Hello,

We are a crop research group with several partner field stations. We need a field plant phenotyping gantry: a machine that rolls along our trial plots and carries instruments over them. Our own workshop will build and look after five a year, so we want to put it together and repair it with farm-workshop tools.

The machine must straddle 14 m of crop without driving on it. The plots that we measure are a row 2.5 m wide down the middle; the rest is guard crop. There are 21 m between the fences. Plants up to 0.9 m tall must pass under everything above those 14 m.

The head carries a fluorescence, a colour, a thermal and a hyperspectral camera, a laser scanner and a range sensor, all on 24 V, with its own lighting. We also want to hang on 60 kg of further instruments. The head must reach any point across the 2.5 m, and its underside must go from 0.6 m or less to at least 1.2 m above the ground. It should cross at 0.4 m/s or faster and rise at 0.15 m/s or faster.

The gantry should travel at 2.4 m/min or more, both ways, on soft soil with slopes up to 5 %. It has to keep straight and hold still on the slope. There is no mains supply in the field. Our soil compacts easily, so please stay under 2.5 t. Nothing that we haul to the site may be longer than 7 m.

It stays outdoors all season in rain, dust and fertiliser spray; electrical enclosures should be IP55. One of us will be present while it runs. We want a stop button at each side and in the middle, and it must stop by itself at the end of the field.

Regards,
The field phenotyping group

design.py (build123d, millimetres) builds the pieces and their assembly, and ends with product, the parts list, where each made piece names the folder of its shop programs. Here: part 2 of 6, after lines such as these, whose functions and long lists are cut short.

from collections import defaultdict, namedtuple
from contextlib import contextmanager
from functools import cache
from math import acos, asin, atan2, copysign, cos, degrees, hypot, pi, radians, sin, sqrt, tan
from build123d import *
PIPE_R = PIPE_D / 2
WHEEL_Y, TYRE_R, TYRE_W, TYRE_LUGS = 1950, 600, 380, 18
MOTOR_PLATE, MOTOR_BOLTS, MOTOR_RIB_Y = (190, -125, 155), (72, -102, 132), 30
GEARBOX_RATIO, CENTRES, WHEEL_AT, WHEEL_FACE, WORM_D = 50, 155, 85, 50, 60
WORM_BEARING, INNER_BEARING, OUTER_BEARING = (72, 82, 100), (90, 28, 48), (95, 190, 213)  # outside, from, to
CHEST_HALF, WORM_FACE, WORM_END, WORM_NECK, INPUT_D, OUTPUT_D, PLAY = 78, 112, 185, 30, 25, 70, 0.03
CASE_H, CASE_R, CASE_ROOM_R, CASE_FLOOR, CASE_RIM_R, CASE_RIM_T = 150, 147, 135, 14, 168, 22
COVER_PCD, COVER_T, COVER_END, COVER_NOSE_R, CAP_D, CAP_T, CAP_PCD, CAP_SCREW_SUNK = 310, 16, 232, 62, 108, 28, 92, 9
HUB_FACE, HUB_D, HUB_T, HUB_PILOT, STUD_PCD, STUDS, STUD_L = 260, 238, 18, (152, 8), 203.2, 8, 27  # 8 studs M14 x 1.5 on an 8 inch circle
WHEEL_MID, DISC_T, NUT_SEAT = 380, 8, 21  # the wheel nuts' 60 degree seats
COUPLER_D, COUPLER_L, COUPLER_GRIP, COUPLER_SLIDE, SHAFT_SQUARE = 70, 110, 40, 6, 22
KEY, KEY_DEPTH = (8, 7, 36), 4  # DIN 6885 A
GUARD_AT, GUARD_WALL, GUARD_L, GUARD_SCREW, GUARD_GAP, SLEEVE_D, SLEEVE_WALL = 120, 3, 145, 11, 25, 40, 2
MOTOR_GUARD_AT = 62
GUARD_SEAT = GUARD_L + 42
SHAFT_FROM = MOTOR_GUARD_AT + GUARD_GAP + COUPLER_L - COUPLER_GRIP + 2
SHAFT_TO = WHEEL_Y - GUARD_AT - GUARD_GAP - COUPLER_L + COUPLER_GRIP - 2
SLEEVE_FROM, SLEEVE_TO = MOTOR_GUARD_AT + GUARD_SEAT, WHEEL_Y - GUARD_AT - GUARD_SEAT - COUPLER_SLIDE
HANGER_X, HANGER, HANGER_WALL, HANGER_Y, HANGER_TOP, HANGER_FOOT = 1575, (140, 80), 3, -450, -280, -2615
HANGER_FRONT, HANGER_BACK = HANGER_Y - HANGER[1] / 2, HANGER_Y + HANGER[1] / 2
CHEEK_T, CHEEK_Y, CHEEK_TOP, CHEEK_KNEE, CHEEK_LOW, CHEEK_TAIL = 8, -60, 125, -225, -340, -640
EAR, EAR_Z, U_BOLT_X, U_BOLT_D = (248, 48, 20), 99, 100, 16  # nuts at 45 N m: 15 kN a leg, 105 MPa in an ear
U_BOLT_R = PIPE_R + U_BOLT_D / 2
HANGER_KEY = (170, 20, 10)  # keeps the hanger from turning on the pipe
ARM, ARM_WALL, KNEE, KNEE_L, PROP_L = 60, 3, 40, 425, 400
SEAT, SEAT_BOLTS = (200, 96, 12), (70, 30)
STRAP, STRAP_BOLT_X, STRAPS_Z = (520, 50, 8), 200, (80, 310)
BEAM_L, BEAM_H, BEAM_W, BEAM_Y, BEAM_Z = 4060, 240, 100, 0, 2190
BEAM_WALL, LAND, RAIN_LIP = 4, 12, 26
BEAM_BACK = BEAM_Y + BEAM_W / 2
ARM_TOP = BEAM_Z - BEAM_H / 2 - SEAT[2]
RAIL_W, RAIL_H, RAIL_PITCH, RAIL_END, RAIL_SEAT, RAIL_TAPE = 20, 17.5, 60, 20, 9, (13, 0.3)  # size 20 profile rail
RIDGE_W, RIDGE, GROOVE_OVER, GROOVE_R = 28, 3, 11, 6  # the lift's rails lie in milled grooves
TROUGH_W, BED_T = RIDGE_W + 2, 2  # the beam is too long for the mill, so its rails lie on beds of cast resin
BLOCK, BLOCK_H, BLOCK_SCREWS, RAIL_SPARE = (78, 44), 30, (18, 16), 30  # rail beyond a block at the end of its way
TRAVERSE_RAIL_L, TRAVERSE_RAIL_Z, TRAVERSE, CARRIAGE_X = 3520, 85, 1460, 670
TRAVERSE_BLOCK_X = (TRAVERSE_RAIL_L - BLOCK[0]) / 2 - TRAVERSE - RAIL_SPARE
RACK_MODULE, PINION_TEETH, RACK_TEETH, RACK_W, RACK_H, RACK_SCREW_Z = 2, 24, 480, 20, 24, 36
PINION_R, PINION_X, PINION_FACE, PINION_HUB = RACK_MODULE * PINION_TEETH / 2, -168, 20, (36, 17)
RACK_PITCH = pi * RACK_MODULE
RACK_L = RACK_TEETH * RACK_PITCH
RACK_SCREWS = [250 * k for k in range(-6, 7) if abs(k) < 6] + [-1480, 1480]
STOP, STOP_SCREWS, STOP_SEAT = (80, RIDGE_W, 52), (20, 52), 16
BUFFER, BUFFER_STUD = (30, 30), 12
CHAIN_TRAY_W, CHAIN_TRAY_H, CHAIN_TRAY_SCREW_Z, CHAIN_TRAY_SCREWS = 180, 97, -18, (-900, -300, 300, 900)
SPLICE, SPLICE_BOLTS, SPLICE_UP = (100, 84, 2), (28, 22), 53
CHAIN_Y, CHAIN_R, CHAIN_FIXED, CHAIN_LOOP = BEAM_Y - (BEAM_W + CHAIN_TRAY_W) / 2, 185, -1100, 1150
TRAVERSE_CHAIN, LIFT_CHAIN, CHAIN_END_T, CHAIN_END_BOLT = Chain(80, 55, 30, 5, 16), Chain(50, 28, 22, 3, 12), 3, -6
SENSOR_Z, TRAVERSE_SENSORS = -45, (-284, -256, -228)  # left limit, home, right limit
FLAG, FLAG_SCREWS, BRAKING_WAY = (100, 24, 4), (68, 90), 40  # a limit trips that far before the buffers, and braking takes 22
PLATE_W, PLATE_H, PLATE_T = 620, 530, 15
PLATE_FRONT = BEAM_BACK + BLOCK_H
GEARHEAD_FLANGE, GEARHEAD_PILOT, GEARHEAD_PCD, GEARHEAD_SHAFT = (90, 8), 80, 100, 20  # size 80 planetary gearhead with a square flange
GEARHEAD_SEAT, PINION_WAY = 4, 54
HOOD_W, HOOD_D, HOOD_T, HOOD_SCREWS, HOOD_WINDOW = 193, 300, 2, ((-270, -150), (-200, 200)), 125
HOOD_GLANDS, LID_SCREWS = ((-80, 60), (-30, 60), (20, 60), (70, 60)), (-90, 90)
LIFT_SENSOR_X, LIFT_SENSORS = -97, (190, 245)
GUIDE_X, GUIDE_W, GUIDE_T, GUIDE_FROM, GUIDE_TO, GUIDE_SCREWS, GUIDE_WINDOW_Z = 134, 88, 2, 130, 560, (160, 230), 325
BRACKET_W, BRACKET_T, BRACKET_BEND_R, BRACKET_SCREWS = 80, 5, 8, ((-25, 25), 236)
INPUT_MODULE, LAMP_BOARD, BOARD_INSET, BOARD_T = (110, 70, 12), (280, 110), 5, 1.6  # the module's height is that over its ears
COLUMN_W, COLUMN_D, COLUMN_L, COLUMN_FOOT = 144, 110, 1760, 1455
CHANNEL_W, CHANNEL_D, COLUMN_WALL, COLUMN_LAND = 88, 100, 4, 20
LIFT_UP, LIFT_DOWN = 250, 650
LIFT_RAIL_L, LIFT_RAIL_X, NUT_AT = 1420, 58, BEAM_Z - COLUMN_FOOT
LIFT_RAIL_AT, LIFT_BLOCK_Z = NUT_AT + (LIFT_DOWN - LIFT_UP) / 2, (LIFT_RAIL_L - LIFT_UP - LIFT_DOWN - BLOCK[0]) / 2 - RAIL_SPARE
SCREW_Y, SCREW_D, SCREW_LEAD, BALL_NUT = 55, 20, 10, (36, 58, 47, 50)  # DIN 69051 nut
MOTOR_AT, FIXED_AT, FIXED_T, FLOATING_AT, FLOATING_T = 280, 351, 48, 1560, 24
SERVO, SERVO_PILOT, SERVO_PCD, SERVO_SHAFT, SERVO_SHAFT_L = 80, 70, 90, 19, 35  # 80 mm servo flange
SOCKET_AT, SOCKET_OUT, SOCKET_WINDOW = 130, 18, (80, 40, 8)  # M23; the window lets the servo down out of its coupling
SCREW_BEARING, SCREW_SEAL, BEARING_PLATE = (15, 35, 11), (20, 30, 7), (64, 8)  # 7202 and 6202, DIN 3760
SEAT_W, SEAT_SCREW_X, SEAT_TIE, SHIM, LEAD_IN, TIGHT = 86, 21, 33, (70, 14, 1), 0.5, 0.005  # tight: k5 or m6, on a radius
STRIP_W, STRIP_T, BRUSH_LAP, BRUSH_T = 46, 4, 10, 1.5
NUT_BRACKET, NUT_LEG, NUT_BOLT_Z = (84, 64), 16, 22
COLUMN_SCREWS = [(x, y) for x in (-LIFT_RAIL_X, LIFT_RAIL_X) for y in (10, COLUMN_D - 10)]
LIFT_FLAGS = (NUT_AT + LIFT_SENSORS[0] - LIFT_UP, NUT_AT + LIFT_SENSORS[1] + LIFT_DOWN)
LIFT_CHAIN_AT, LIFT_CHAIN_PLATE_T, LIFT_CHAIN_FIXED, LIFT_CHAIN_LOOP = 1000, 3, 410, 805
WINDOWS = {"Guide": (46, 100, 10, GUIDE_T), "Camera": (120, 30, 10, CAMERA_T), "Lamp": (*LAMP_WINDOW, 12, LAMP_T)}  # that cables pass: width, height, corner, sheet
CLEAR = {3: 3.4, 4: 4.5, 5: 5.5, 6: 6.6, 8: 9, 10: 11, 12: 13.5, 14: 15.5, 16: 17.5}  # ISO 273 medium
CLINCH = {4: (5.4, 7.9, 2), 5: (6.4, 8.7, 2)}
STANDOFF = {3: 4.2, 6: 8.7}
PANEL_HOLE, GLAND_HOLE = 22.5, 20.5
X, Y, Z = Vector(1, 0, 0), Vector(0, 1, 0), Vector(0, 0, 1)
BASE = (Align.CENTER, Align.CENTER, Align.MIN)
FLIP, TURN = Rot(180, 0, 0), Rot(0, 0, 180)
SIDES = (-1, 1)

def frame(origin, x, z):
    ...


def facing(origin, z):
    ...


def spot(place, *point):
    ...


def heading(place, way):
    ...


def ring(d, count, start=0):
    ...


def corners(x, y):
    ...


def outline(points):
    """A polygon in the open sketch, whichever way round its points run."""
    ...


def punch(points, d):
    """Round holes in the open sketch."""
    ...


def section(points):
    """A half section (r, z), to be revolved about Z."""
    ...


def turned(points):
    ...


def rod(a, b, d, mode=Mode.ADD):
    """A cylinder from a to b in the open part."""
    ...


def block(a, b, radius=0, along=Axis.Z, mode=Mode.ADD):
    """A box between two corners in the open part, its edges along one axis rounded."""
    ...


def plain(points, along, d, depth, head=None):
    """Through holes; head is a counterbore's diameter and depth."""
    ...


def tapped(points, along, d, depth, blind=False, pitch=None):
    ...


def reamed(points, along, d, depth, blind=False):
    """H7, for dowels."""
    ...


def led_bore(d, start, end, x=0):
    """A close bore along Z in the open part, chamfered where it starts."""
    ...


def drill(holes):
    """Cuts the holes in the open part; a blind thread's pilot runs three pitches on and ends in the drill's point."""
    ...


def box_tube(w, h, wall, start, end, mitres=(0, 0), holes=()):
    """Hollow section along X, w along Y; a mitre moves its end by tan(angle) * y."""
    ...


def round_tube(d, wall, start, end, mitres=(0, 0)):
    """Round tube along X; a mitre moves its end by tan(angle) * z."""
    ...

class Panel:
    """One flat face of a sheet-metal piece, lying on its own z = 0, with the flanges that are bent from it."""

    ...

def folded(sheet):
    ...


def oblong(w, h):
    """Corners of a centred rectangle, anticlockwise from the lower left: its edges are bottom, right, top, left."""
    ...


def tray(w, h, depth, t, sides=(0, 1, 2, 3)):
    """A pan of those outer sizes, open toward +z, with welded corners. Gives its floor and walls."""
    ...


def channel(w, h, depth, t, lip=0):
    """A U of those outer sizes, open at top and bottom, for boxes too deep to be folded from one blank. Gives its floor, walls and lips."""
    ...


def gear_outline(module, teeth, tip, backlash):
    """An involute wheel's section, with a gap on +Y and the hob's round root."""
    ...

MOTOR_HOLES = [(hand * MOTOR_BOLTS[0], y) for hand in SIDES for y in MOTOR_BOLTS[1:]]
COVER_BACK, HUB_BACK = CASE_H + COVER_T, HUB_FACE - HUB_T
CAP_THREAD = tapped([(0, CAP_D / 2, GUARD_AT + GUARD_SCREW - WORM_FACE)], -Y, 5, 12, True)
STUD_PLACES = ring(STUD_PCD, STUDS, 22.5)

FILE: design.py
@cache
def make_gearbox_cover():
    """With its ribs, screws and drain plug."""
    seat, start, end = OUTER_BEARING[0] / 2, *OUTER_BEARING[1:]
    with BuildPart(mode=Mode.PRIVATE) as rib:
        with BuildSketch(Plane.XZ):
            outline([(COVER_NOSE_R - 3, start), (100, CASE_H + 6), (140, CASE_H + 6), (140, COVER_BACK), (COVER_NOSE_R - 3, COVER_END - 8)])
        extrude(amount=6, both=True)
    with BuildPart() as cover:
        revolve(section([(CASE_RIM_R, CASE_H), (CASE_RIM_R, COVER_BACK), (96, COVER_BACK), (COVER_NOSE_R + 4, start + 2), (COVER_NOSE_R, COVER_END - 5), (COVER_NOSE_R - 5, COVER_END),
                         (OUTPUT_D / 2 + PLAY, COVER_END), (OUTPUT_D / 2 + PLAY, end), (seat, end), (seat, start - 6), (54, start - 6), (90, CASE_H)]), Axis.Z)
        add([Rot(0, 0, angle) * rib.part for angle in range(45, 360, 90)])
        add([Pos(x, y, COVER_BACK - 2) * make_screw("cap", 10, 8) for x, y in ring(COVER_PCD, 8, 22.5)])
        add(Pos(0, -113, COVER_BACK) * make_oil_plug())
    return cover.part


@cache
def make_output_shaft():
    """With the hub and its pressed-in studs."""
    (inner, a, b), (outer, c, d), r, pilot, tip = INNER_BEARING, OUTER_BEARING, OUTPUT_D / 2, HUB_PILOT[0] / 2, HUB_FACE + HUB_PILOT[1]
    with BuildPart() as shaft:
        revolve(section([(0, a + PLAY), (inner / 2 - PLAY, a + PLAY), (inner / 2 - PLAY, b), (r, b), (r, c), (outer / 2 - PLAY, c), (outer / 2 - PLAY, d - PLAY), (r, d - PLAY),
                         (r, HUB_BACK - 6), (r + 6, HUB_BACK), (HUB_D / 2, HUB_BACK), (HUB_D / 2, HUB_FACE - 1), (HUB_D / 2 - 1, HUB_FACE), (pilot, HUB_FACE), (pilot, tip - 1),
                         (pilot - 1, tip), (0, tip)]), Axis.Z)
        stud = turned([(0, HUB_BACK - 6), (11, HUB_BACK - 6), (11, HUB_BACK + 1), (7, HUB_BACK + 1), (7, HUB_FACE + STUD_L - 1), (6, HUB_FACE + STUD_L), (0, HUB_FACE + STUD_L)])
        add([Pos(x, y) * stud for x, y in STUD_PLACES])
    return shaft.part


@cache
def make_worm_wheel():
    half = [(OUTPUT_D / 2, 35), (48, 35), (54, 11), (100, 11), (106, WHEEL_FACE / 2), (CASE_ROOM_R - 3, WHEEL_FACE / 2)]
    with BuildPart() as wheel:
        revolve(section(half + [(r, -z) for r, z in half[::-1]]), Axis.Z)
        Torus(CENTRES, WORM_D / 2 + 0.2, mode=Mode.SUBTRACT)
    return wheel.part


def key_seat(z):
    """On a drive shaft's +X side, in the middle of the coupler's hub that starts at z."""
    return frame((INPUT_D / 2 - KEY_DEPTH, 0, z + copysign(COUPLER_GRIP / 2 - 1, z)), Z, X)


@cache
def make_worm():
    r, start, end = WORM_BEARING[0] / 2 - PLAY, *WORM_BEARING[1:]
    half, step = [(WORM_D / 2, 52), (20, 60), (20, start), (r, start), (r, end)], WORM_FACE + CAP_T + 3
    with BuildPart() as worm:
        revolve(section([(0, -end), *((r, -z) for r, z in half[::-1]), *half, (WORM_NECK / 2, end), (WORM_NECK / 2, step), (INPUT_D / 2, step),
                         (INPUT_D / 2, WORM_END - 1), (INPUT_D / 2 - 1, WORM_END), (0, WORM_END)]), Axis.Z)
        add(key_seat(GUARD_AT + GUARD_GAP) * make_key(*KEY), mode=Mode.SUBTRACT)
    return worm.part


@cache
def make_worm_cap(open_end):
    """With its four screws; the input cap has the worm's seal and a thread for the guard."""
    r, spigot, sunk = WORM_BEARING[0] / 2, WORM_BEARING[2] + PLAY - WORM_FACE, CAP_T - CAP_SCREW_SUNK
    with BuildPart() as cap:
        revolve(section([(0, spigot), (r, spigot), (r, 0), (CAP_D / 2, 0), (CAP_D / 2, CAP_T - 1), (CAP_D / 2 - 1, CAP_T), (0, CAP_T)]), Axis.Z)
        for x, y in ring(CAP_PCD, 4, 45):
            rod((x, y, sunk), (x, y, CAP_T), 14, Mode.SUBTRACT)
            add(Pos(x, y, sunk) * make_screw("cap", 8, 8))
        if open_end:
            rod((0, 0, spigot), (0, 0, CAP_T), WORM_NECK + 2 * PLAY, Mode.SUBTRACT)
            drill(CAP_THREAD)
    return cap.part


def sleeve(bore, d, length):
    return turned([(bore / 2, 0), (d / 2, 0), (d / 2, length), (bore / 2, length)])


# ======== Drive line
DRIVE_SHAFT_L = SHAFT_TO - SHAFT_FROM


@cache
def make_drive_shaft():
    with BuildPart() as shaft:
        block((0, -SHAFT_SQUARE / 2, -SHAFT_SQUARE / 2), (DRIVE_SHAFT_L, SHAFT_SQUARE / 2, SHAFT_SQUARE / 2))
    return shaft.part


@cache
def make_shaft_sleeve():
    return round_tube(SLEEVE_D, SLEEVE_WALL, 0, SLEEVE_TO - SLEEVE_FROM)


@cache
def make_coupler_guard():
    """Slips over the cap and carries the sleeve; a hole on its underside drains it."""
    r, neck = CAP_D / 2 + 0.2, SLEEVE_D / 2 + 0.15
    with BuildPart() as guard:
        revolve(section([(r, 0), (r + GUARD_WALL, 0), (r + GUARD_WALL, GUARD_L + 1), (neck + GUARD_WALL, GUARD_SEAT - 4), (neck + GUARD_WALL, GUARD_SEAT + 22),
                         (neck, GUARD_SEAT + 22), (neck, GUARD_SEAT), (17.5, GUARD_SEAT), (17.5, GUARD_SEAT - 3), (r, GUARD_L)]), Axis.Z)
        drill(plain([(-r - GUARD_WALL, 0, GUARD_GAP + COUPLER_L)], X, 12, GUARD_WALL + 1))
        drill(plain([(0, r + GUARD_WALL, GUARD_SCREW)], -Y, CLEAR[5], 2 * (r + GUARD_WALL)))  # for either hand
    return guard.part


@cache
def make_coupler(sliding):
    """A keyed and a square hub, each split and closed by two screws; the sliding one's square is a plain, deeper socket."""
    r, half, hub = COUPLER_D / 2, SHAFT_SQUARE / 2 + (0.15 if sliding else 0.02), 34
    with BuildPart() as coupler:
        revolve(section([(0, 0), (25, 0), (25, hub), (r, 38), (r, 50), (r - 3, 50), (r - 3, 60), (r, 60), (r, 72), (25, COUPLER_L - hub), (25, COUPLER_L), (0, COUPLER_L)]), Axis.Z)
        for start in (0,) if sliding else (0, COUPLER_L - hub):
            block((-r, -13, start + 2), (-18, 13, start + hub - 2))
            block((-r, -1, start), (0, 1, start + hub), mode=Mode.SUBTRACT)
            add([frame((-27, 13, start + z), X, Y) * make_screw("cap", 8, 25) for z in (10, hub - 10)])
        led_bore(INPUT_D, 0, COUPLER_GRIP + 2)
        block((0, -KEY[0] / 2, 0), (INPUT_D / 2 + KEY[1] - KEY_DEPTH + 0.3, KEY[0] / 2, COUPLER_GRIP + 2), mode=Mode.SUBTRACT)
        block((-half, -half, COUPLER_L - COUPLER_GRIP - COUPLER_SLIDE * sliding), (half, half, COUPLER_L), mode=Mode.SUBTRACT)
    return coupler.part


GEARMOTOR_THREADS = (tapped([(x, y, 0) for x, y in MOTOR_HOLES], Z, 12, 22)
                     + tapped([(hand * (MOTOR_GUARD_AT + GUARD_SCREW), 0, WHEEL_AT + CAP_D / 2) for hand in SIDES], -Z, 5, 12))
GEARMOTOR_GLAND = Vector(-150, 150, WHEEL_AT + 138)


@cache
def make_gearmotor():
    spigot, up = MOTOR_GUARD_AT + CAP_T - 8, GEARMOTOR_GLAND.Y
    with BuildPart() as case:
        block((-52, -85, 10), (52, 225, WHEEL_AT + 78), 55, Axis.X)
        block((-88, MOTOR_PLATE[1] + 5, 0), (88, MOTOR_PLATE[2] - 5, 22), 12)
        rod((-spigot, 0, WHEEL_AT), (spigot, 0, WHEEL_AT), CAP_D)
        fins = [(r, 70 + 12 * k + z) for k in range(12) for r, z in ((60, 0), (60, 7), (68, 7), (68, 12))]
        add(facing((0, up, WHEEL_AT + 12), -X) * turned([(0, 50), (66, 50), (66, 70), *fins, (70, 214), (70, 345), (56, 362), (0, 362)]))  # the brake lies under the cowl
        block((-195, up - 42, WHEEL_AT + 60), (-105, up + 42, WHEEL_AT + 118), 8)
        rod(GEARMOTOR_GLAND - Z * 22, GEARMOTOR_GLAND, 24)
        rod((-spigot, 0, WHEEL_AT), (spigot, 0, WHEEL_AT), 30.1, Mode.SUBTRACT)
        rod((-45, 0, WHEEL_AT), (45, 0, WHEEL_AT), 60.1, Mode.SUBTRACT)
        drill(GEARMOTOR_THREADS)
    return case.part


@cache
def make_gearmotor_shaft():
    end, step = MOTOR_GUARD_AT + GUARD_GAP + COUPLER_GRIP, MOTOR_GUARD_AT + GUARD_GAP - 2
    half = [(30, 44.9), (15, 44.9), (15, step), (INPUT_D / 2, step), (INPUT_D / 2, end - 1), (INPUT_D / 2 - 1, end), (0, end)]
    with BuildPart() as shaft:
        revolve(section([(r, -z) for r, z in half[::-1]] + half), Axis.Z)
        add([key_seat(hand * (end - COUPLER_GRIP)) * make_key(*KEY) for hand in SIDES], mode=Mode.SUBTRACT)
    return shaft.part


@cache
def make_rim():
    """W12 x 24, with its disc inboard of the middle."""
    disc = HUB_FACE - WHEEL_MID
    bed = [(330, -165), (330, -153), (305, -153), (303, -115), (290, -105), (290, -70), (272, -55), (272, 30), (290, 45), (290, 105), (303, 115), (305, 153), (330, 153), (330, 165)]
    under = [(325, 165), (325, 158), (300, 158), (298, 118), (285, 108), (285, 48), (267, 33), (267, -20), (215, -45), (150, disc + DISC_T),
             (HUB_PILOT[0] / 2 + 0.2, disc + DISC_T), (HUB_PILOT[0] / 2 + 0.2, disc), (154, disc), (219, -52), (267, -29), (267, -58), (285, -73), (285, -108),
             (298, -118), (300, -158), (325, -158), (325, -165)]
    with BuildPart() as rim:
        revolve(section(bed + under), Axis.Z)
        bore, top = CLEAR[14] / 2, disc + DISC_T
        seat = turned([(0, disc), (bore, disc), (bore, top - (NUT_SEAT / 2 - bore) * sqrt(3)), (NUT_SEAT / 2, top), (0, top)])
        add([Pos(x, y) * seat for x, y in STUD_PLACES], mode=Mode.SUBTRACT)
        rod((292, 0, 85), (255, 0, 100), 12)
    return rim.part


WHEEL_NUT_SUNK, WHEEL_NUT_H = 4, 15


@cache
def make_wheel_nut():
    """The mouth of its seat in the rim lies on z = 0."""
    r = NUT_SEAT / 2
    with BuildPart() as nut:
        hexagon(22, WHEEL_NUT_H - 0.8, start=0.8)
        revolve(section([(0, -WHEEL_NUT_SUNK), (r - WHEEL_NUT_SUNK / sqrt(3), -WHEEL_NUT_SUNK), (r + 0.8 / sqrt(3), 0.8), (0, 0.8)]), Axis.Z)
        rod((0, 0, -WHEEL_NUT_SUNK), (0, 0, WHEEL_NUT_H), 14, Mode.SUBTRACT)
    return nut.part


@cache
def make_tyre():
    half_w, crown = TYRE_W / 2, TYRE_R - 40
    with BuildSketch(Plane.XZ) as carcass:
        for wall, bead, mode in ((0, 305, Mode.ADD), (18, 290, Mode.SUBTRACT)):
            with BuildSketch(mode=Mode.PRIVATE) as cut:
                half = [(bead, 153 - wall), (332, 153 - wall), (430, half_w + 6 - wall), (crown - 8 - wall, half_w - 14 - wall), (crown - wall, 0)]
                outline(half + [(r, -w) for r, w in half[-2::-1]])
                for r, radius in ((half[4][0], 900), (half[3][0], 62 - wall), (half[2][0], 150 - wall)):
                    fillet([v for v in cut.vertices() if abs(v.X - r) < 0.01], radius)
            add(cut.sketch, mode=mode)
    with BuildPart(mode=Mode.PRIVATE) as lug:
        with BuildSketch(Plane.YZ.offset(440)):
            outline([(-105, -12), (-62, -12), (20, 74), (82, half_w + 5), (36, half_w + 5), (-18, 86)])
        extrude(amount=TYRE_R - 430)
        revolve(TURN * section([(TYRE_R, -25), (TYRE_R, 60), (TYRE_R - 24, 180), (490, half_w), (470, half_w - 12), (TYRE_R - 80, 150), (TYRE_R - 52, 100), (TYRE_R - 49, -25)]),
                Axis.Z, mode=Mode.INTERSECT)
    pitch = 360 / TYRE_LUGS
    with BuildPart() as tyre:
        revolve(carcass.sketch, Axis.Z)
        for turn, half in ((0.43, lug.part), (0.93, lug.part.mirror(Plane.XY))):
            add([(Rot(0, 0, (k + turn) * pitch) * half).mirror(Plane.XY) for k in range(TYRE_LUGS)])
    return tyre.part


def ball_rings(bore, d, width):
    """The inner ring carries the balls."""
    a, b = bore / 2, d / 2
    lip, race = a + 0.32 * (b - a), a + 0.65 * (b - a)
    waist = [(lip, 0.25 * width), (race, 0.4 * width), (race, 0.6 * width), (lip, 0.75 * width)]
    side = [(b, 0), (b - 3, 0), (b - 3, 0.3), (lip + 0.05, 0.3)]
    return turned([(a, 0), (lip, 0), *waist, (lip, width), (a, width)]), turned(side + [(r + 0.05, z) for r, z in waist] + [(r, width - z) for r, z in side[::-1]])


@cache
def make_bearing_ring(outer):
    return ball_rings(*SCREW_BEARING)[outer]


@cache
def make_lip_seal(bore, d, width):
    a, b = bore / 2, d / 2
    return turned([(b, 0), (b, width), (a + 1, width), (a, width - 2), (a, 1.5), (a + 2, 1), (a + 2.5, width - 2), (b - 1.5, width - 2), (b - 1.5, 0)])


@cache
def make_key(w, h, length):
    with BuildPart() as key:
        with BuildSketch():
            SlotOverall(length, w)
        extrude(amount=h)
    return key.part


@cache
def make_oil_plug(vented=False):
    with BuildPart() as plug:
        rod((0, 0, -11), (0, 0, 3), 16)
        block((-5, -5, 3), (5, 5, 13))
        if vented:
            rod((0, 0, 13), (0, 0, 21), 20)
    return plug.part


# ======== Hangers
HANGER_POST = (*HANGER, HANGER_WALL, HANGER_FOOT, HANGER_TOP)
HANGER_BEAM = (*HANGER, HANGER_WALL, HANGER_BACK, CHEEK_Y)
HANGER_KNEE = (ARM, ARM, ARM_WALL, 0, KNEE_L, (-45, 45))
BEAM_ARM = (ARM, ARM, ARM_WALL, HANGER_BACK, BEAM_BACK)
ARM_PROP = (KNEE, KNEE, ARM_WALL, 0, PROP_L, (-45, 45))
ROOF_L = round(hypot(CHEEK_Y - HANGER_FRONT, CHEEK_TOP - CHEEK_KNEE)) - 12


@cache
def make_hanger_post():
    return box_tube(*HANGER_POST)


@cache
def make_hanger_beam():
    return box_tube(*HANGER_BEAM)


@cache
def make_hanger_knee():
    return box_tube(*HANGER_KNEE)


@cache
def make_beam_arm():
    return box_tube(*BEAM_ARM)


@cache
def make_arm_prop():
    return box_tube(*ARM_PROP)


@cache
def make_hanger_cheek():
    with BuildPart() as cheek:
        with BuildSketch():
            outline([(CHEEK_Y, CHEEK_TOP), (HANGER_FRONT, CHEEK_KNEE), (HANGER_FRONT, CHEEK_TAIL), (HANGER_BACK, CHEEK_TAIL), (HANGER_BACK, CHEEK_LOW), (CHEEK_Y, CHEEK_LOW)])
            Circle(PIPE_R, mode=Mode.SUBTRACT)
            RectangleRounded(2 * (PIPE_R + HANGER_KEY[2] + 3), HANGER_KEY[1] + 1, 2, mode=Mode.SUBTRACT)
        extrude(amount=CHEEK_T)
    return cheek.part


@cache
def make_hanger_key():
    with BuildPart() as key:
        with BuildSketch():
            RectangleRounded(*HANGER_KEY[:2], 3)
        extrude(amount=HANGER_KEY[2])
    return key.part


@cache
def make_hanger_roof():
    with BuildPart() as roof:
        with BuildSketch():
            RectangleRounded(HANGER[0] + CHEEK_T, ROOF_L, 2)
        extrude(amount=4)
    return roof.part


@cache
def make_clamp_ear():
    with BuildPart() as ear:
        with BuildSketch():
            RectangleRounded(*EAR[:2], 6)
            punch([(hand * U_BOLT_X, U_BOLT_R - EAR_Z) for hand in SIDES], CLEAR[16])
        extrude(amount=EAR[2])
    return ear.part


U_BOLT_LEG = 85


@cache
def make_u_bolt():
    with BuildPart() as bolt:
        with BuildSketch(Plane.XZ):
            with Locations((U_BOLT_R, 0)):
                Circle(U_BOLT_D / 2)
        revolve(axis=Axis.Z, revolution_arc=180)
        for hand in SIDES:
            rod((hand * U_BOLT_R, 0, 0), (hand * U_BOLT_R, -U_BOLT_LEG, 0), U_BOLT_D)
    return bolt.part


@cache
def make_beam_seat():
    with BuildPart() as seat:
        with BuildSketch():
            RectangleRounded(*SEAT[:2], 6)
            with Locations(*corners(*SEAT_BOLTS)):
                SlotOverall(21, CLEAR[10], mode=Mode.SUBTRACT)
        extrude(amount=SEAT[2])
    return seat.part


@cache
def make_cabinet_strap():
    with BuildPart() as strap:
        with BuildSketch():
            RectangleRounded(*STRAP[:2], 6)
            punch([(hand * STRAP_BOLT_X, 0) for hand in SIDES], CLEAR[8])
        extrude(amount=STRAP[2])
    return strap.part


# ======== Traverse
def rail_holes(length):
    return [RAIL_END - length / 2 + RAIL_PITCH * k for k in range(round((length - 2 * RAIL_END) / RAIL_PITCH) + 1)]


def beam_section():
    """Outline and hollow of the beam's profile (y, z), with lands for its tapped holes, troughs for the rails and a rain lip over them."""
    w, h, wall = BEAM_W / 2, BEAM_H / 2, BEAM_WALL
    half = [(w, TROUGH_W / 2 + wall), (w + RIDGE, TROUGH_W / 2 + wall), (w + RIDGE, TROUGH_W / 2), (w - BED_T, TROUGH_W / 2)]
    troughs = [(y, hand * TRAVERSE_RAIL_Z + up * z) for hand in SIDES for up in SIDES for y, z in half[::-up]]
    outer = [(-w, -h), (w, -h), *troughs, (w, h - wall), (w + RAIN_LIP, h - wall), (w + RAIN_LIP, h), (-w, h)]

    def lands(hand, *heights, land=LAND):
        steps = ((wall, -20), (land, -12), (land, 12), (wall, 20))
        return [(hand * (w - thick), z + hand * rise) for z in heights for thick, rise in steps]

    floor = [(-w + wall, LAND + 4 - h), (-18, LAND + 4 - h), (-10, 6 - h), (10, 6 - h), (18, LAND + 4 - h), (w - LAND - BED_T, LAND + 4 - h)]
    back = lands(1, -TRAVERSE_RAIL_Z, land=LAND + BED_T)[2:] + lands(1, SENSOR_Z + 2, RACK_SCREW_Z) + lands(1, TRAVERSE_RAIL_Z, land=LAND + BED_T)
    return outer, [floor + back + [(w - wall, h - wall), (wall - w, h - wall)] + lands(-1, CHAIN_TRAY_SCREW_Z)]


TRAVERSE_SEATS = [frame((0, BEAM_W / 2, hand * TRAVERSE_RAIL_Z), X, Y) for hand in SIDES]  # x along the rail, z out of the beam
TRAVERSE_STOP_X = TRAVERSE + PLATE_W / 2 + BUFFER[1]
TRAVERSE_FLAGS = [hand * (TRAVERSE - BRAKING_WAY) + x for hand, x in zip(SIDES, TRAVERSE_SENSORS[::2])]  # their leading edges
BEAM_END_SCREWS = [((BEAM_W - LAND) / 2 - BED_T, hand * TRAVERSE_RAIL_Z) for hand in SIDES] + [(LAND / 2 - BEAM_W / 2, CHAIN_TRAY_SCREW_Z)]
BEAM_HOLES = (
    tapped([spot(seat, x, 0, -BED_T) for seat in TRAVERSE_SEATS for x in rail_holes(TRAVERSE_RAIL_L)], -Y, 5, LAND)
    + tapped([(PINION_X + x, BEAM_W / 2, RACK_SCREW_Z) for x in RACK_SCREWS], -Y, 6, LAND)
    + tapped([spot(seat, hand * (TRAVERSE_STOP_X + x), 0, -BED_T) for seat in TRAVERSE_SEATS for hand in SIDES for x in STOP_SCREWS], -Y, 8, LAND)
    + tapped([(edge + hand * x, BEAM_W / 2, SENSOR_Z) for hand, edge in zip(SIDES, TRAVERSE_FLAGS) for x in FLAG_SCREWS], -Y, 4, LAND)
    + tapped([(hand * BEAM_L / 4 + x, -BEAM_W / 2, CHAIN_TRAY_SCREW_Z) for hand in SIDES for x in CHAIN_TRAY_SCREWS], Y, 6, LAND)
    + tapped([(hand * HANGER_X + x, y, -BEAM_H / 2) for hand in SIDES for x, y in corners(*SEAT_BOLTS)], Z, 10, LAND + 4)
    + [hole for hand in SIDES for hole in tapped([(hand * BEAM_L / 2, y, z) for y, z in BEAM_END_SCREWS], X * -hand, 5, 12, True)])


def profile(shape, plane, length, holes, grooves=()):
    outer, hollows = shape
    with BuildPart() as bar:
        with BuildSketch(plane):
            outline(outer)
            for hollow in hollows:
                Polygon(*hollow, align=None, mode=Mode.SUBTRACT)
        extrude(amount=length)
        for place, long, wide in grooves:
            with BuildSketch(place):
                RectangleRounded(long, wide, GROOVE_R)
            extrude(amount=RIDGE, mode=Mode.SUBTRACT)
        drill(holes)
    return bar.part


@cache
def make_beam():
    return profile(beam_section(), Plane.YZ.offset(-BEAM_L / 2), BEAM_L, BEAM_HOLES)


@cache
def make_rail_bed():
    """Both beds are cast at once against one ground master, which leaves them level floors and parallel shoulders for the rails."""
    w = TROUGH_W / 2
    with BuildPart() as bed:
        with BuildSketch(Plane.YZ):
            outline([(-w, -BED_T), (w, -BED_T), (w, RIDGE), (RAIL_W / 2, RIDGE), (RAIL_W / 2, 0), (-w, 0)])
        extrude(amount=TRAVERSE_RAIL_L / 2, both=True)
        drill(plain([(x, 0, 0) for x in rail_holes(TRAVERSE_RAIL_L)], -Z, CLEAR[5], BED_T))
    return bed.part


@cache
def make_beam_end_plate():
    with BuildPart() as plate:
        with BuildSketch():
            RectangleRounded(BEAM_W + 4, BEAM_H + 4, 2)
            punch(BEAM_END_SCREWS, CLEAR[5])
        extrude(amount=3)
    return plate.part


def chain_bolts(chain):
    return [(CHAIN_END_BOLT, hand * chain.side) for hand in SIDES]


@cache
def make_chain_end(chain):
    """Lies on z = 0; the chain is pinned to its cheeks at +x, and the cables are tied in the comb at -x."""
    half, wide = chain.end / 2, chain.side + chain.high / 2
    with BuildPart() as bracket:
        block((-half, -wide, 0), (half, wide, CHAIN_END_T))
        for hand in SIDES:
            block((half - 18, hand * (wide - chain.high), 0), (half, hand * wide, chain.high), 3, Axis.Y)
        with Locations((3 - half, 0)):
            with GridLocations(1, chain.pitch, 1, chain.cables + 1):
                Box(6, 2, 0.8 * chain.high, align=BASE)
        drill(plain([(x, y, CHAIN_END_T) for x, y in chain_bolts(chain)], -Z, CLEAR[6], CHAIN_END_T))
    return bracket.part


def chain_tray_sheet():
    """Its rear wall covers the beam's front; either half has the holes for the chain's end."""
    t, middle = 2, BEAM_L / 4
    floor = Panel(t, oblong(2 * middle - 1, CHAIN_TRAY_W - 4 * t)).holes([(x, 0) for x in CHAIN_TRAY_SCREWS], 12)  # drains
    floor.holes([(middle + CHAIN_FIXED + x, y) for x, y in chain_bolts(TRAVERSE_CHAIN)], CLEAR[6])
    front = floor.flange(*floor.points[:2], 90, CHAIN_TRAY_H - 2 * t, t)
    front.holes([(x - copysign(middle, x), SPLICE_UP - 2 * t + y) for x, y in corners(*SPLICE_BOLTS)], CLEAR[6])
    floor.flange(*floor.points[2:], 90, BEAM_H + SEAT[2] - 3 * t, t).holes([(x, BEAM_Z + CHAIN_TRAY_SCREW_Z - ARM_TOP - 2 * t) for x in CHAIN_TRAY_SCREWS], 7.5)
    return floor


@cache
def make_chain_tray():
    return folded(chain_tray_sheet())


@cache
def make_tray_splice():
    with BuildPart() as splice:
        with BuildSketch():
            RectangleRounded(*SPLICE[:2], 4)
            punch(corners(*SPLICE_BOLTS), CLEAR[6])
        extrude(amount=SPLICE[2])
    return splice.part

RACK_HOLES = plain([(x, RACK_W / 2, PINION_R - RACK_SCREW_Z) for x in RACK_SCREWS], -Y, 7.5, RACK_W)  # room to set the mesh
RACK_BACKLASH = 0.15


@cache
def make_rack():
    """Its pitch line is the X axis, and its teeth point up."""
    m, lean = RACK_MODULE, tan(radians(20))
    tip, root = (RACK_PITCH - RACK_BACKLASH * 2) / 4 - m * lean, (RACK_PITCH - RACK_BACKLASH * 2) / 4 + 1.25 * m * lean
    tooth = ((-root - 0.25, -1.25 * m), (-root + 0.12, -1.08 * m), (-tip, m), (tip, m), (root - 0.12, -1.08 * m), (root + 0.25, -1.25 * m))
    teeth = [((k + 0.5) * RACK_PITCH - RACK_L / 2 + x, z) for k in range(RACK_TEETH) for x, z in tooth]
    with BuildPart() as rack:
        with BuildSketch(Plane.XZ.offset(-RACK_W / 2)):
            outline([(-RACK_L / 2, m - RACK_H), (-RACK_L / 2, -1.25 * m), *teeth, (RACK_L / 2, -1.25 * m), (RACK_L / 2, m - RACK_H)])
        extrude(amount=RACK_W)
        drill(RACK_HOLES)
    return rack.part


PINION_KEY, PINION_KEY_DEPTH = (6, 6, 28), 3.5  # DIN 6885 A
PINION_KEYWAY = GEARHEAD_SHAFT / 2 + 2.8
PINION_SET_SCREW = tapped([(0, -PINION_HUB[0] / 2, PINION_HUB[1] / 2)], Y, 6, 9)


@cache
def make_pinion():
    with BuildPart() as pinion:
        extrude(Pos(0, 0, PINION_HUB[1]) * gear_outline(RACK_MODULE, PINION_TEETH, PINION_R + RACK_MODULE, RACK_BACKLASH), amount=PINION_FACE)
        rod((0, 0, 0), (0, 0, PINION_HUB[1]), PINION_HUB[0])
        rod((0, 0, 0), (0, 0, PINION_HUB[1] + PINION_FACE), GEARHEAD_SHAFT, Mode.SUBTRACT)
        block((-PINION_KEY[0] / 2, 0, 0), (PINION_KEY[0] / 2, PINION_KEYWAY, PINION_HUB[1] + PINION_FACE), mode=Mode.SUBTRACT)
        drill(PINION_SET_SCREW)
    return pinion.part


STOP_HOLES = plain([(x, 0, STOP[2]) for x in STOP_SCREWS], -Z, CLEAR[8], STOP[2], (15, STOP[2] - STOP_SEAT))


@cache
def make_end_stop():
    with BuildPart() as stop:
        block((0, -STOP[1] / 2, 0), (STOP[0], STOP[1] / 2, STOP[2]), 2)
        drill(STOP_HOLES)
    return stop.part


@cache
def make_traverse_flag():
    with BuildPart() as flag:
        with BuildSketch():
            RectangleRounded(*FLAG[:2], 2, align=(Align.MIN, Align.CENTER))
            punch([(x, 0) for x in FLAG_SCREWS], CLEAR[4])
        extrude(amount=FLAG[2])
    return flag.part


def rail_section(gap=0):
    w, h = RAIL_W / 2 + gap, RAIL_H + gap
    half = [(w, 0), (w, 5), (w - 2.5, 7.5), (w - 2.5, 10.5), (w, 13), (w, h - 1.5), (w - 1.5, h)]
    return half + [(-y, z) for y, z in half[::-1]]


@cache
def make_rail(length):
    """Its top is recessed for the tape that closes the screw holes."""
    w, t = RAIL_TAPE
    with BuildPart() as rail:
        add(profile((rail_section(), []), Plane.YZ.offset(-length / 2), length,
                    plain([(x, 0, RAIL_H) for x in rail_holes(length)], -Z, 6, RAIL_H, (9.5, RAIL_H - RAIL_SEAT))))
        block((-length / 2, -w / 2, RAIL_H - t), (length / 2, w / 2, RAIL_H), mode=Mode.SUBTRACT)
    return rail.part


@cache
def make_rail_tape(length):
    with BuildPart() as tape:
        Box(length, RAIL_TAPE[0] - 0.2, RAIL_TAPE[1], align=BASE)
    return tape.part


BLOCK_THREADS = tapped([(x, y, BLOCK_H) for x, y in corners(*BLOCK_SCREWS)], -Z, 5, 6)


@cache
def make_guide_block():
    with BuildPart() as guide:
        block((-25, -BLOCK[1] / 2, 4.6), (25, BLOCK[1] / 2, BLOCK_H))
        block((-BLOCK[0] / 2, 0.5 - BLOCK[1] / 2, 4.6), (BLOCK[0] / 2, BLOCK[1] / 2 - 0.5, BLOCK_H - 1), 2, Axis.X)
        with BuildSketch(Plane.YZ):
            outline(rail_section(0.03))
        extrude(amount=BLOCK[0], both=True, mode=Mode.SUBTRACT)
        drill(BLOCK_THREADS)
    return guide.part


@cache
def make_buffer():
    d, h = BUFFER
    return turned([(0, -BUFFER_STUD), (4, -BUFFER_STUD), (4, 0), (d / 2, 0), (d / 2, h - 2), (d / 2 - 2, h), (0, h)])


# ======== Carriage: the plate's front face is its z = PLATE_T, and its y is up
TRAVERSE_BLOCKS, LIFT_BLOCKS = corners(TRAVERSE_BLOCK_X, TRAVERSE_RAIL_Z), corners(LIFT_RAIL_X, LIFT_BLOCK_Z)
TRAVERSE_BLOCK_BOLTS = [(x + i, y + j) for x, y in TRAVERSE_BLOCKS for i, j in corners(*BLOCK_SCREWS)]
LIFT_BLOCK_BOLTS = [(x + j, y + i) for x, y in LIFT_BLOCKS for i, j in corners(*BLOCK_SCREWS)]
NUT_BRACKET_DOWELS = [(hand * (NUT_BRACKET[0] - NUT_LEG) / 2, 0) for hand in SIDES]
NUT_BRACKET_BOLTS = corners(NUT_BRACKET_DOWELS[1][0], NUT_BOLT_Z)
BUFFER_SEATS = {("traverse", end): [facing((end * PLATE_W / 2, hand * TRAVERSE_RAIL_Z, PLATE_T / 2), X * end) for hand in SIDES] for end in SIDES}
BUFFER_SEATS |= {("lift", end): [facing((hand * LIFT_RAIL_X, end * PLATE_H / 2, PLATE_T / 2), Y * end) for hand in SIDES] for end in SIDES}
GEARHEAD_BOLTS = ring(GEARHEAD_PCD, 4, 45)
HOOD_BOLTS = [(x, y) for x in HOOD_SCREWS[0] for y in HOOD_SCREWS[1]]
SENSOR_PLACES = [(x, SENSOR_Z) for x in TRAVERSE_SENSORS] + [(LIFT_SENSOR_X, y) for y in LIFT_SENSORS]
GUIDE_BOLTS = [(GUIDE_X, y) for y in GUIDE_SCREWS]
BRACKET_BOLTS = [(x, BRACKET_SCREWS[1]) for x in BRACKET_SCREWS[0]]


def on_plate(points):
    return [(x, y, PLATE_T) for x, y in points]


CARRIAGE_HOLES = (plain(on_plate(TRAVERSE_BLOCK_BOLTS + LIFT_BLOCK_BOLTS + HOOD_BOLTS), -Z, CLEAR[5], PLATE_T)
                  + plain(on_plate(NUT_BRACKET_BOLTS), -Z, CLEAR[8], PLATE_T) + reamed(on_plate(NUT_BRACKET_DOWELS), -Z, 6, PLATE_T)
                  + [hole for seats in BUFFER_SEATS.values() for seat in seats for hole in tapped([seat.position], heading(seat, -Z), 8, BUFFER_STUD + 2, True)]
                  + tapped(on_plate((PINION_X + x, y) for x, y in GEARHEAD_BOLTS), -Z, 6, PLATE_T)
                  + tapped(on_plate(GUIDE_BOLTS + BRACKET_BOLTS), -Z, 6, PLATE_T) + tapped(on_plate(SENSOR_PLACES), -Z, 12, PLATE_T, pitch=1))


@cache
def make_carriage_plate():
    with BuildPart() as plate:
        with BuildSketch():
            RectangleRounded(PLATE_W, PLATE_H, 6)
            punch([(PINION_X, 0)], PINION_WAY)
        extrude(amount=PLATE_T)
        led_bore(GEARHEAD_PILOT, 0, GEARHEAD_SEAT, PINION_X)
        drill(CARRIAGE_HOLES)
    return plate.part


HOOD_BOARD_AT = (0, 170)
HOOD_STANDOFFS = [(HOOD_BOARD_AT[0] + x, HOOD_BOARD_AT[1] + y) for x, y in corners(*(size / 2 - BOARD_INSET for size in INPUT_MODULE[:2]))]
LID_SCREW_Z = HOOD_W - 12


def motor_hood_sheet():
    """Its floor is the carriage's left side; x points to the rear, and the wall on -x lies on the plate."""
    floor, walls, _ = channel(HOOD_D, PLATE_H - 2 * HOOD_T, HOOD_W, HOOD_T)
    floor.holes(HOOD_STANDOFFS, STANDOFF[3])
    front = walls[3]
    front.holes(front.local(*((0, y, x + PLATE_W / 2) for x, y in HOOD_BOLTS)), CLINCH[5][0])
    front.window(front.local((0, 0, HOOD_W / 2 + 53))[0], 2 * HOOD_WINDOW, HOOD_W + 80, 6)
    return floor


def hood_end(holes, d):
    with BuildPart() as plate:
        with BuildSketch():
            with Locations((0, (HOOD_W - HOOD_T) / 2)):  # clear of the lid's bends
                RectangleRounded(HOOD_D, HOOD_W - HOOD_T, 2 * HOOD_T)
            punch([(x, LID_SCREW_Z) for x in LID_SCREWS], CLINCH[4][0])
            punch(holes, d)
        extrude(amount=HOOD_T)
    return plate.part


@cache
def make_hood_top():
    return hood_end(HOOD_GLANDS, GLAND_HOLE)


@cache
def make_hood_bottom():
    return hood_end([(x, 20) for x in LID_SCREWS], 6)  # drains


def hood_lid_sheet():
    floor, walls = tray(HOOD_D + 2 * HOOD_T, PLATE_H + 2 * HOOD_T, 24, HOOD_T, sides=(0, 2))
    for wall in walls.values():
        wall.holes(wall.local(*((x, 0, HOOD_W + HOOD_T - LID_SCREW_Z) for x in LID_SCREWS)), CLEAR[4])
    return floor


@cache
def make_motor_hood():
    return folded(motor_hood_sheet())


@cache
def make_hood_lid():
    return folded(hood_lid_sheet())


CHAIN_TOP = ARM_TOP + 2 + TRAVERSE_CHAIN.high + 2 * CHAIN_R - BEAM_Z  # upper side of the chain's upper run, from the carriage's middle


def chain_bracket_sheet():
    """Reaches over the beam, and holds the moving end of the traverse's energy chain."""
    t, half, top = BRACKET_T, BRACKET_W / 2, CHAIN_TOP - BRACKET_BEND_R
    leg = Panel(t, [(-half, BRACKET_SCREWS[1] - 14), (half, BRACKET_SCREWS[1] - 14), (half, top), (-half, top)]).holes(BRACKET_BOLTS, CLEAR[6])
    arm = leg.flange((half, top), (-half, top), 90, PLATE_FRONT - CHAIN_Y + TRAVERSE_CHAIN.side + t, BRACKET_BEND_R)
    arm.holes(arm.local(*((x, 0, PLATE_FRONT - CHAIN_Y + y) for x, y in chain_bolts(TRAVERSE_CHAIN))), CLEAR[6])
    return leg


def chain_guide_sheet():
    t = GUIDE_T
    base = Panel(t, [(x, y + (GUIDE_FROM + GUIDE_TO) / 2) for x, y in oblong(GUIDE_W - 4 * t, GUIDE_TO - GUIDE_FROM)])
    base.holes([(0, y) for y in GUIDE_SCREWS] + [(x, LIFT_CHAIN_FIXED + y) for y, x in chain_bolts(LIFT_CHAIN)], CLEAR[6])
    base.window((0, GUIDE_WINDOW_Z), *WINDOWS["Guide"][:3])
    for k in (1, 3):
        base.flange(base.points[k], base.points[(k + 1) % 4], 90, 38, t)
    return base


@cache
def make_chain_bracket():
    return folded(chain_bracket_sheet())


@cache
def make_chain_guide():
    return folded(chain_guide_sheet())


def circuit_board(size):
    with BuildPart() as board:
        with BuildSketch():
            RectangleRounded(*size, 3)
            punch(corners(size[0] / 2 - BOARD_INSET, size[1] / 2 - BOARD_INSET), 3.2)
        extrude(amount=BOARD_T)
    return board.part


@cache
def make_input_module():
    """A potted block with sockets for the five switches and the bus; its ears lie on the hood's standoffs."""
    w, h, high = INPUT_MODULE
    with BuildPart() as module:
        add(circuit_board((w, h)))
        block((10 - w / 2, 1 - h / 2, -5), (w / 2 - 10, h / 2 - 1, BOARD_T + high - 3), 3)
        for x, y in BOARD_PLUGS.values():
            rod((x, y, 0), (x, y, BOARD_T + high), 12)
    return module.part


@cache
def make_lamp_board():
    return circuit_board(LAMP_BOARD)


TRAVERSE_SOCKET = Vector(0, SERVO / 2 + 22, -250)


@cache
def make_traverse_servo():
    wide, thick = GEARHEAD_FLANGE
    with BuildPart() as servo:
        rod((0, 0, 0), (0, 0, 3), GEARHEAD_PILOT - 0.03)
        block((-wide / 2, -wide / 2, -thick), (wide / 2, wide / 2, 0), 6)
        rod((0, 0, -70), (0, 0, -thick), SERVO)
        with BuildSketch(Plane.XY.offset(-70)) as body:
            Rectangle(SERVO, SERVO)
            chamfer(body.vertices(), 20)
        extrude(amount=-165)
        rod((0, 0, -267), (0, 0, -235), 72)
        rod(TRAVERSE_SOCKET - Y * 30, TRAVERSE_SOCKET, 20)
        rod((0, 0, -30), (0, 0, 3), 25.06, Mode.SUBTRACT)
        rod((0, 0, -60), (0, 0, -30), 50.06, Mode.SUBTRACT)
        drill(plain([(x, y, 0) for x, y in GEARHEAD_BOLTS], -Z, CLEAR[6], thick))
    return servo.part


@cache
def make_gearhead_shaft():
    r = GEARHEAD_SHAFT / 2
    with BuildPart() as shaft:
        revolve(section([(0, -59.97), (25, -59.97), (25, -30.03), (12.5, -30.03), (12.5, 5), (r, 5), (r, 39.5), (r - 0.5, 40), (0, 40)]), Axis.Z)
        with BuildSketch(Plane((0, r - PINION_KEY_DEPTH, 22), x_dir=Z, z_dir=Y)):
            SlotOverall(PINION_KEY[2], PINION_KEY[0])
        extrude(amount=PINION_KEY[1], mode=Mode.SUBTRACT)
    return shaft.part


SENSOR_L, SENSOR_GAP = 55, 2  # half of the sensors' range, set by their threads


@cache
def make_proximity_sensor():
    return turned([(0, 0), (6, 0), (6, SENSOR_L - 4), (3.5, SENSOR_L - 4), (3.5, SENSOR_L), (0, SENSOR_L)])


# ======== Lift
def column_section():
    w, gap, wall = COLUMN_W / 2, CHANNEL_W / 2, COLUMN_WALL
    outer = [(-w, -RIDGE), (-gap, -RIDGE), (-gap, CHANNEL_D), (gap, CHANNEL_D), (gap, -RIDGE), (w, -RIDGE), (w, COLUMN_D), (-w, COLUMN_D)]
    hollow = oblong(w - gap - 2 * wall, COLUMN_D - 2 * COLUMN_LAND)
    return outer, [[(x + hand * LIFT_RAIL_X, y + COLUMN_D / 2) for x, y in hollow] for hand in SIDES]


MOTOR_SEAT_T, THRUST_AT, FIXED_ROWS = FIXED_AT - MOTOR_AT, FIXED_AT + BEARING_PLATE[1] / 2, (FIXED_T / 4, 3 * FIXED_T / 4)
SEATS = (MOTOR_AT + MOTOR_SEAT_T / 2, FIXED_AT + FIXED_T / 2, FLOATING_AT + FLOATING_T / 2)
SHIMS, GREASE_AT = [FIXED_AT + z for z in FIXED_ROWS] + [SEATS[2]], NUT_AT + NUT_BRACKET[1] / 2 + 5
LIFT_SEATS = [frame((hand * LIFT_RAIL_X, 0, LIFT_RAIL_AT), Z, -Y) for hand in SIDES]
# Place, length and width. The first rail is pushed against its groove's flank, and the carriage sets the second from it.
COLUMN_GROOVES = [(seat * Pos(0, -shift), LIFT_RAIL_L + 2 * GROOVE_OVER, RAIL_W + 2 - 2 * shift) for seat, shift in zip(LIFT_SEATS, (0.5, 0))]
LIFT_STOP_Z = (LIFT_UP + LIFT_DOWN + PLATE_H) / 2 + BUFFER[1]
SOCKET_WINDOW_AT, COLUMN_BACK_T = Vector(0, COLUMN_D, SOCKET_AT + (SOCKET_WINDOW[1] - SOCKET_WINDOW[0]) / 2), COLUMN_D - CHANNEL_D
COLUMN_HOLES = (
    tapped([spot(seat, x, 0) for seat in LIFT_SEATS for x in rail_holes(LIFT_RAIL_L)], Y, 5, COLUMN_LAND)
    + tapped([spot(seat, hand * (LIFT_STOP_Z + x), 0, RIDGE) for seat in LIFT_SEATS for hand in SIDES for x in STOP_SCREWS], Y, 8, COLUMN_LAND + RIDGE)
    + plain([(hand * SEAT_SCREW_X, COLUMN_D, z) for hand in SIDES for z in SHIMS], -Y, CLEAR[8], COLUMN_BACK_T)
    + reamed([(0, COLUMN_D, SEATS[1])], -Y, 8, COLUMN_BACK_T)
    + tapped([(0, COLUMN_D, GREASE_AT)], -Y, 16, COLUMN_BACK_T, pitch=1.5)  # opposite the ball nut's grease nipple
    + tapped([(LIFT_RAIL_X, COLUMN_D, LIFT_CHAIN_AT + hand * 20) for hand in SIDES], -Y, 6, COLUMN_LAND)
    + tapped([(-COLUMN_W / 2, 12, z + hand * 9) for z in LIFT_FLAGS for hand in SIDES], X, 4, 8, True)
    + tapped([(x, y, 0) for x, y in COLUMN_SCREWS], Z, 8, 20, True)
    + tapped([(x, y, COLUMN_L) for x, y in COLUMN_SCREWS], -Z, 5, 11, True))


@cache
def make_column():
    with BuildPart() as column:
        add(profile(column_section(), Plane.XY, COLUMN_L, COLUMN_HOLES, COLUMN_GROOVES))
        with BuildSketch(frame(SOCKET_WINDOW_AT, Z, Y)):
            RectangleRounded(*SOCKET_WINDOW)
        extrude(amount=-COLUMN_BACK_T, mode=Mode.SUBTRACT)
    return column.part


@cache
def make_column_cap():
    with BuildPart() as cap:
        with BuildSketch():
            with Locations((0, (COLUMN_D - RIDGE) / 2)):
                RectangleRounded(COLUMN_W + 4, COLUMN_D + RIDGE + 2, 3)
            punch(COLUMN_SCREWS, CLEAR[5])
        extrude(amount=3)
    return cap.part


SEAT_FRONT, SEAT_BACK = STRIP_T - SCREW_Y, CHANNEL_D - SHIM[2] - SCREW_Y
SERVO_BOLTS, BEARING_PLATE_BOLTS, SEAT_TIES = ring(SERVO_PCD, 4, 45), ring(50, 4, 45), corners(SEAT_TIE, SEAT_TIE)
COUPLING_AT, COUPLING_L = MOTOR_AT + 8, 52
Seat = namedtuple("Seat", "t through steps below holes")  # about the ball screw's axis: its bore, the steps (diameter, from, to) and holes cut from below, the other holes


def strip_thread(t):
    return tapped([(0, SEAT_FRONT, t / 2)], Y, 4, 8, True)


def back_threads(rows):
    return tapped([(hand * SEAT_SCREW_X, SEAT_BACK, z) for hand in SIDES for z in rows], -Y, 8, 17, True)


# The motor seat is a lantern that hangs from the fixed block, and the bearing plate centres the two; the cover strip closes its holes for the coupling's key
MOTOR_SEAT = Seat(MOTOR_SEAT_T, BEARING_PLATE[0], [(SERVO_PILOT, 0, 3.5)], tapped([(x, y, 0) for x, y in SERVO_BOLTS], Z, 5, 14, True),
                  tapped([(x, y, MOTOR_SEAT_T) for x, y in SEAT_TIES], -Z, 6, 14, True) + strip_thread(MOTOR_SEAT_T)
                  + plain([(13, SEAT_FRONT, COUPLING_AT - MOTOR_AT + z) for z in (9, COUPLING_L - 9)], Y, 12, 26))
FIXED_SEAT = Seat(FIXED_T, SCREW_SEAL[1], [(BEARING_PLATE[0], 0, THRUST_AT - FIXED_AT), (SCREW_BEARING[1], THRUST_AT - FIXED_AT, THRUST_AT - FIXED_AT + 2 * SCREW_BEARING[2])],
                  tapped([(x, y, THRUST_AT - FIXED_AT) for x, y in BEARING_PLATE_BOLTS], Z, 5, 10, True),
                  plain([(x, y, FIXED_T) for x, y in SEAT_TIES], -Z, CLEAR[6], FIXED_T) + strip_thread(FIXED_T) + back_threads(FIXED_ROWS)
                  + reamed([(0, SEAT_BACK, FIXED_T / 2)], -Y, 8, 12, True))
FLOATING_SEAT = Seat(FLOATING_T, 24, [(SCREW_BEARING[1], 0, 18)], [], strip_thread(FLOATING_T) + back_threads([FLOATING_T / 2]))


def seat_block(seat):
    with BuildPart() as body:
        block((-SEAT_W / 2, SEAT_FRONT, 0), (SEAT_W / 2, SEAT_BACK, seat.t), 2)
        for bore in [(seat.through, seat.t, 0), *seat.steps]:
            led_bore(*bore)
        drill(seat.below + seat.holes)
    return body.part


@cache
def make_motor_seat():
    return seat_block(MOTOR_SEAT)


@cache
def make_fixed_bearing_block():
    return seat_block(FIXED_SEAT)


@cache
def make_floating_bearing_block():
    return seat_block(FLOATING_SEAT)


@cache
def make_block_shim():
    """Its thickness is chosen to bring the screw in line with the rails."""
    with BuildPart() as shim:
        with BuildSketch():
            RectangleRounded(*SHIM[:2], 2)
            punch([(hand * SEAT_SCREW_X, 0) for hand in SIDES], CLEAR[8])
        extrude(amount=SHIM[2])
    return shim.part


BEARING_PLATE_R, BEARING_PLATE_BORE = BEARING_PLATE[0] / 2 - PLAY, 29
BEARING_PLATE_RIM = [(BEARING_PLATE_R - LEAD_IN, 0), (BEARING_PLATE_R, LEAD_IN), (BEARING_PLATE_R, BEARING_PLATE[1] - LEAD_IN), (BEARING_PLATE_R - LEAD_IN, BEARING_PLATE[1])]
BEARING_PLATE_HOLES = plain([(x, y, BEARING_PLATE[1]) for x, y in BEARING_PLATE_BOLTS], -Z, CLEAR[5], BEARING_PLATE[1])


@cache
def make_bearing_plate():
    with BuildPart() as plate:
        revolve(section([(BEARING_PLATE_BORE / 2, 0), *BEARING_PLATE_RIM, (BEARING_PLATE_BORE / 2, BEARING_PLATE[1])]), Axis.Z)
        drill(BEARING_PLATE_HOLES)
    return plate.part


BALL_NUT_BOLTS = ring(BALL_NUT[2], 4, 45)
NUT_BRACKET_FRONT, NUT_BRACKET_SLOT = -SCREW_Y - BLOCK_H, (NUT_BRACKET[0] - 2 * NUT_LEG, BLOCK_H + 12)
NUT_FLANGE_HOLES = tapped([(x, y, NUT_BRACKET[1]) for x, y in BALL_NUT_BOLTS], -Z, 6, 14, True)
NUT_LEG_HOLES = (tapped([(x, NUT_BRACKET_FRONT, NUT_BRACKET[1] / 2 + z) for x, z in NUT_BRACKET_BOLTS], Y, 8, 17, True)
                 + reamed([(x, NUT_BRACKET_FRONT, NUT_BRACKET[1] / 2) for x, _ in NUT_BRACKET_DOWELS], Y, 6, 12, True))


@cache
def make_nut_bracket():
    """Its two legs straddle the cover strip. Their joint with the plate opens at 470 N m, and the drive's peak makes 340."""
    with BuildPart() as bracket:
        block((-NUT_BRACKET[0] / 2, NUT_BRACKET_FRONT, 0), (NUT_BRACKET[0] / 2, 32, NUT_BRACKET[1]))
        block((-NUT_BRACKET_SLOT[0] / 2, NUT_BRACKET_FRONT - 20, 0), (NUT_BRACKET_SLOT[0] / 2, NUT_BRACKET_FRONT + NUT_BRACKET_SLOT[1], NUT_BRACKET[1]), 11, mode=Mode.SUBTRACT)
        led_bore(BALL_NUT[0], NUT_BRACKET[1], 0)
        drill(NUT_FLANGE_HOLES + NUT_LEG_HOLES)
    return bracket.part


@cache
def make_cover_strip():
    with BuildPart() as strip:
        with BuildSketch():
            RectangleRounded(STRIP_W, COLUMN_L - 1, 2, align=(Align.CENTER, Align.MIN))
            punch([(0, z) for z in SEATS], CLEAR[4])
        extrude(amount=STRIP_T)
    return strip.part


@cache
def make_strip_brush():
    """Closes the slot beside the cover strip."""
    leg, half = NUT_BRACKET_SLOT[0] / 2, NUT_BRACKET[1] / 2
    with BuildPart() as brush:
        block((STRIP_W / 2 - BRUSH_LAP, 1, 0), (CHANNEL_W / 2 - 0.1, COLUMN_L - 1, BRUSH_T))
        block((leg - 0.2, NUT_AT - half - 0.2, 0), (CHANNEL_W, NUT_AT + half + 0.2, BRUSH_T), mode=Mode.SUBTRACT)
    return brush.part


def lift_flag_sheet():
    t = 2
    leg = Panel(t, [(-16, 2 * t), (16, 2 * t), (16, 19), (-16, 19)]).holes([(-9, 12), (9, 12)], CLEAR[4])
    leg.flange((-16, 2 * t), (16, 2 * t), 90, 32, t)
    return leg


@cache
def make_lift_flag():
    return folded(lift_flag_sheet())


@cache
def make_lift_chain_plate():
    with BuildPart() as plate:
        with BuildSketch():
            with Locations(((LIFT_RAIL_X - 14 + GUIDE_X + GUIDE_W / 2) / 2, 0)):
                RectangleRounded(GUIDE_X + GUIDE_W / 2 - LIFT_RAIL_X + 14, 70, 5)
            punch([(LIFT_RAIL_X, -20), (LIFT_RAIL_X, 20)] + [(GUIDE_X + x, -y) for y, x in chain_bolts(LIFT_CHAIN)], CLEAR[6])
        extrude(amount=LIFT_CHAIN_PLATE_T)
    return plate.part


SCREW_SHOULDER, SCREW_END, SCREW_TOP, SCREW_THREAD = THRUST_AT + 2 * SCREW_BEARING[2], COUPLING_AT + 30, FLOATING_AT + 3, 14


@cache
def make_ball_screw():
    r, nut, end = SCREW_D / 2, SCREW_BEARING[0] / 2, SCREW_TOP + SCREW_BEARING[2] + 2
    seat = nut + TIGHT
    return turned([(0, SCREW_END), (5.5, SCREW_END), (6, SCREW_END + 0.5), (6, THRUST_AT - SCREW_THREAD), (nut, THRUST_AT - SCREW_THREAD), (nut, THRUST_AT + 1), (seat, THRUST_AT + 1.5),
                   (seat, SCREW_SHOULDER), (r, SCREW_SHOULDER), (r, SCREW_TOP), (seat, SCREW_TOP), (seat, end - 0.5), (seat - 0.5, end), (0, end)])


@cache
def make_ball_nut():
    with BuildPart() as nut:
        rod((0, 0, -BALL_NUT[3]), (0, 0, 0), BALL_NUT[0] - 0.03)
        rod((0, 0, 0), (0, 0, 10), BALL_NUT[1])
        rod((0, 0, 5), (0, BALL_NUT[1] / 2 + 10, 5), 6)
        rod((0, 0, -BALL_NUT[3]), (0, 0, 10), SCREW_D + 0.06, Mode.SUBTRACT)
        drill(plain([(x, y, 10) for x, y in BALL_NUT_BOLTS], -Z, CLEAR[6], 10))
    return nut.part


@cache
def make_bearing_nut():
    with BuildPart() as nut:
        revolve(section([(7.5, 0), (10.5, 0), (12.5, 2), (12.5, 13), (7.5, 13)]), Axis.Z)
        with PolarLocations(12.5, 4):
            Box(3, 4, 30, mode=Mode.SUBTRACT)
    return nut.part


@cache
def make_shaft_coupling():
    r, motor = 20, SERVO_SHAFT / 2
    return turned([(motor, 0), (r, 0), (r, 18), (r - 2, 18), (r - 2, 34), (r, 34), (r, COUPLING_L), (6, COUPLING_L), (6, 29.5), (4, 29.5), (4, 27.5), (motor, 27.5)])
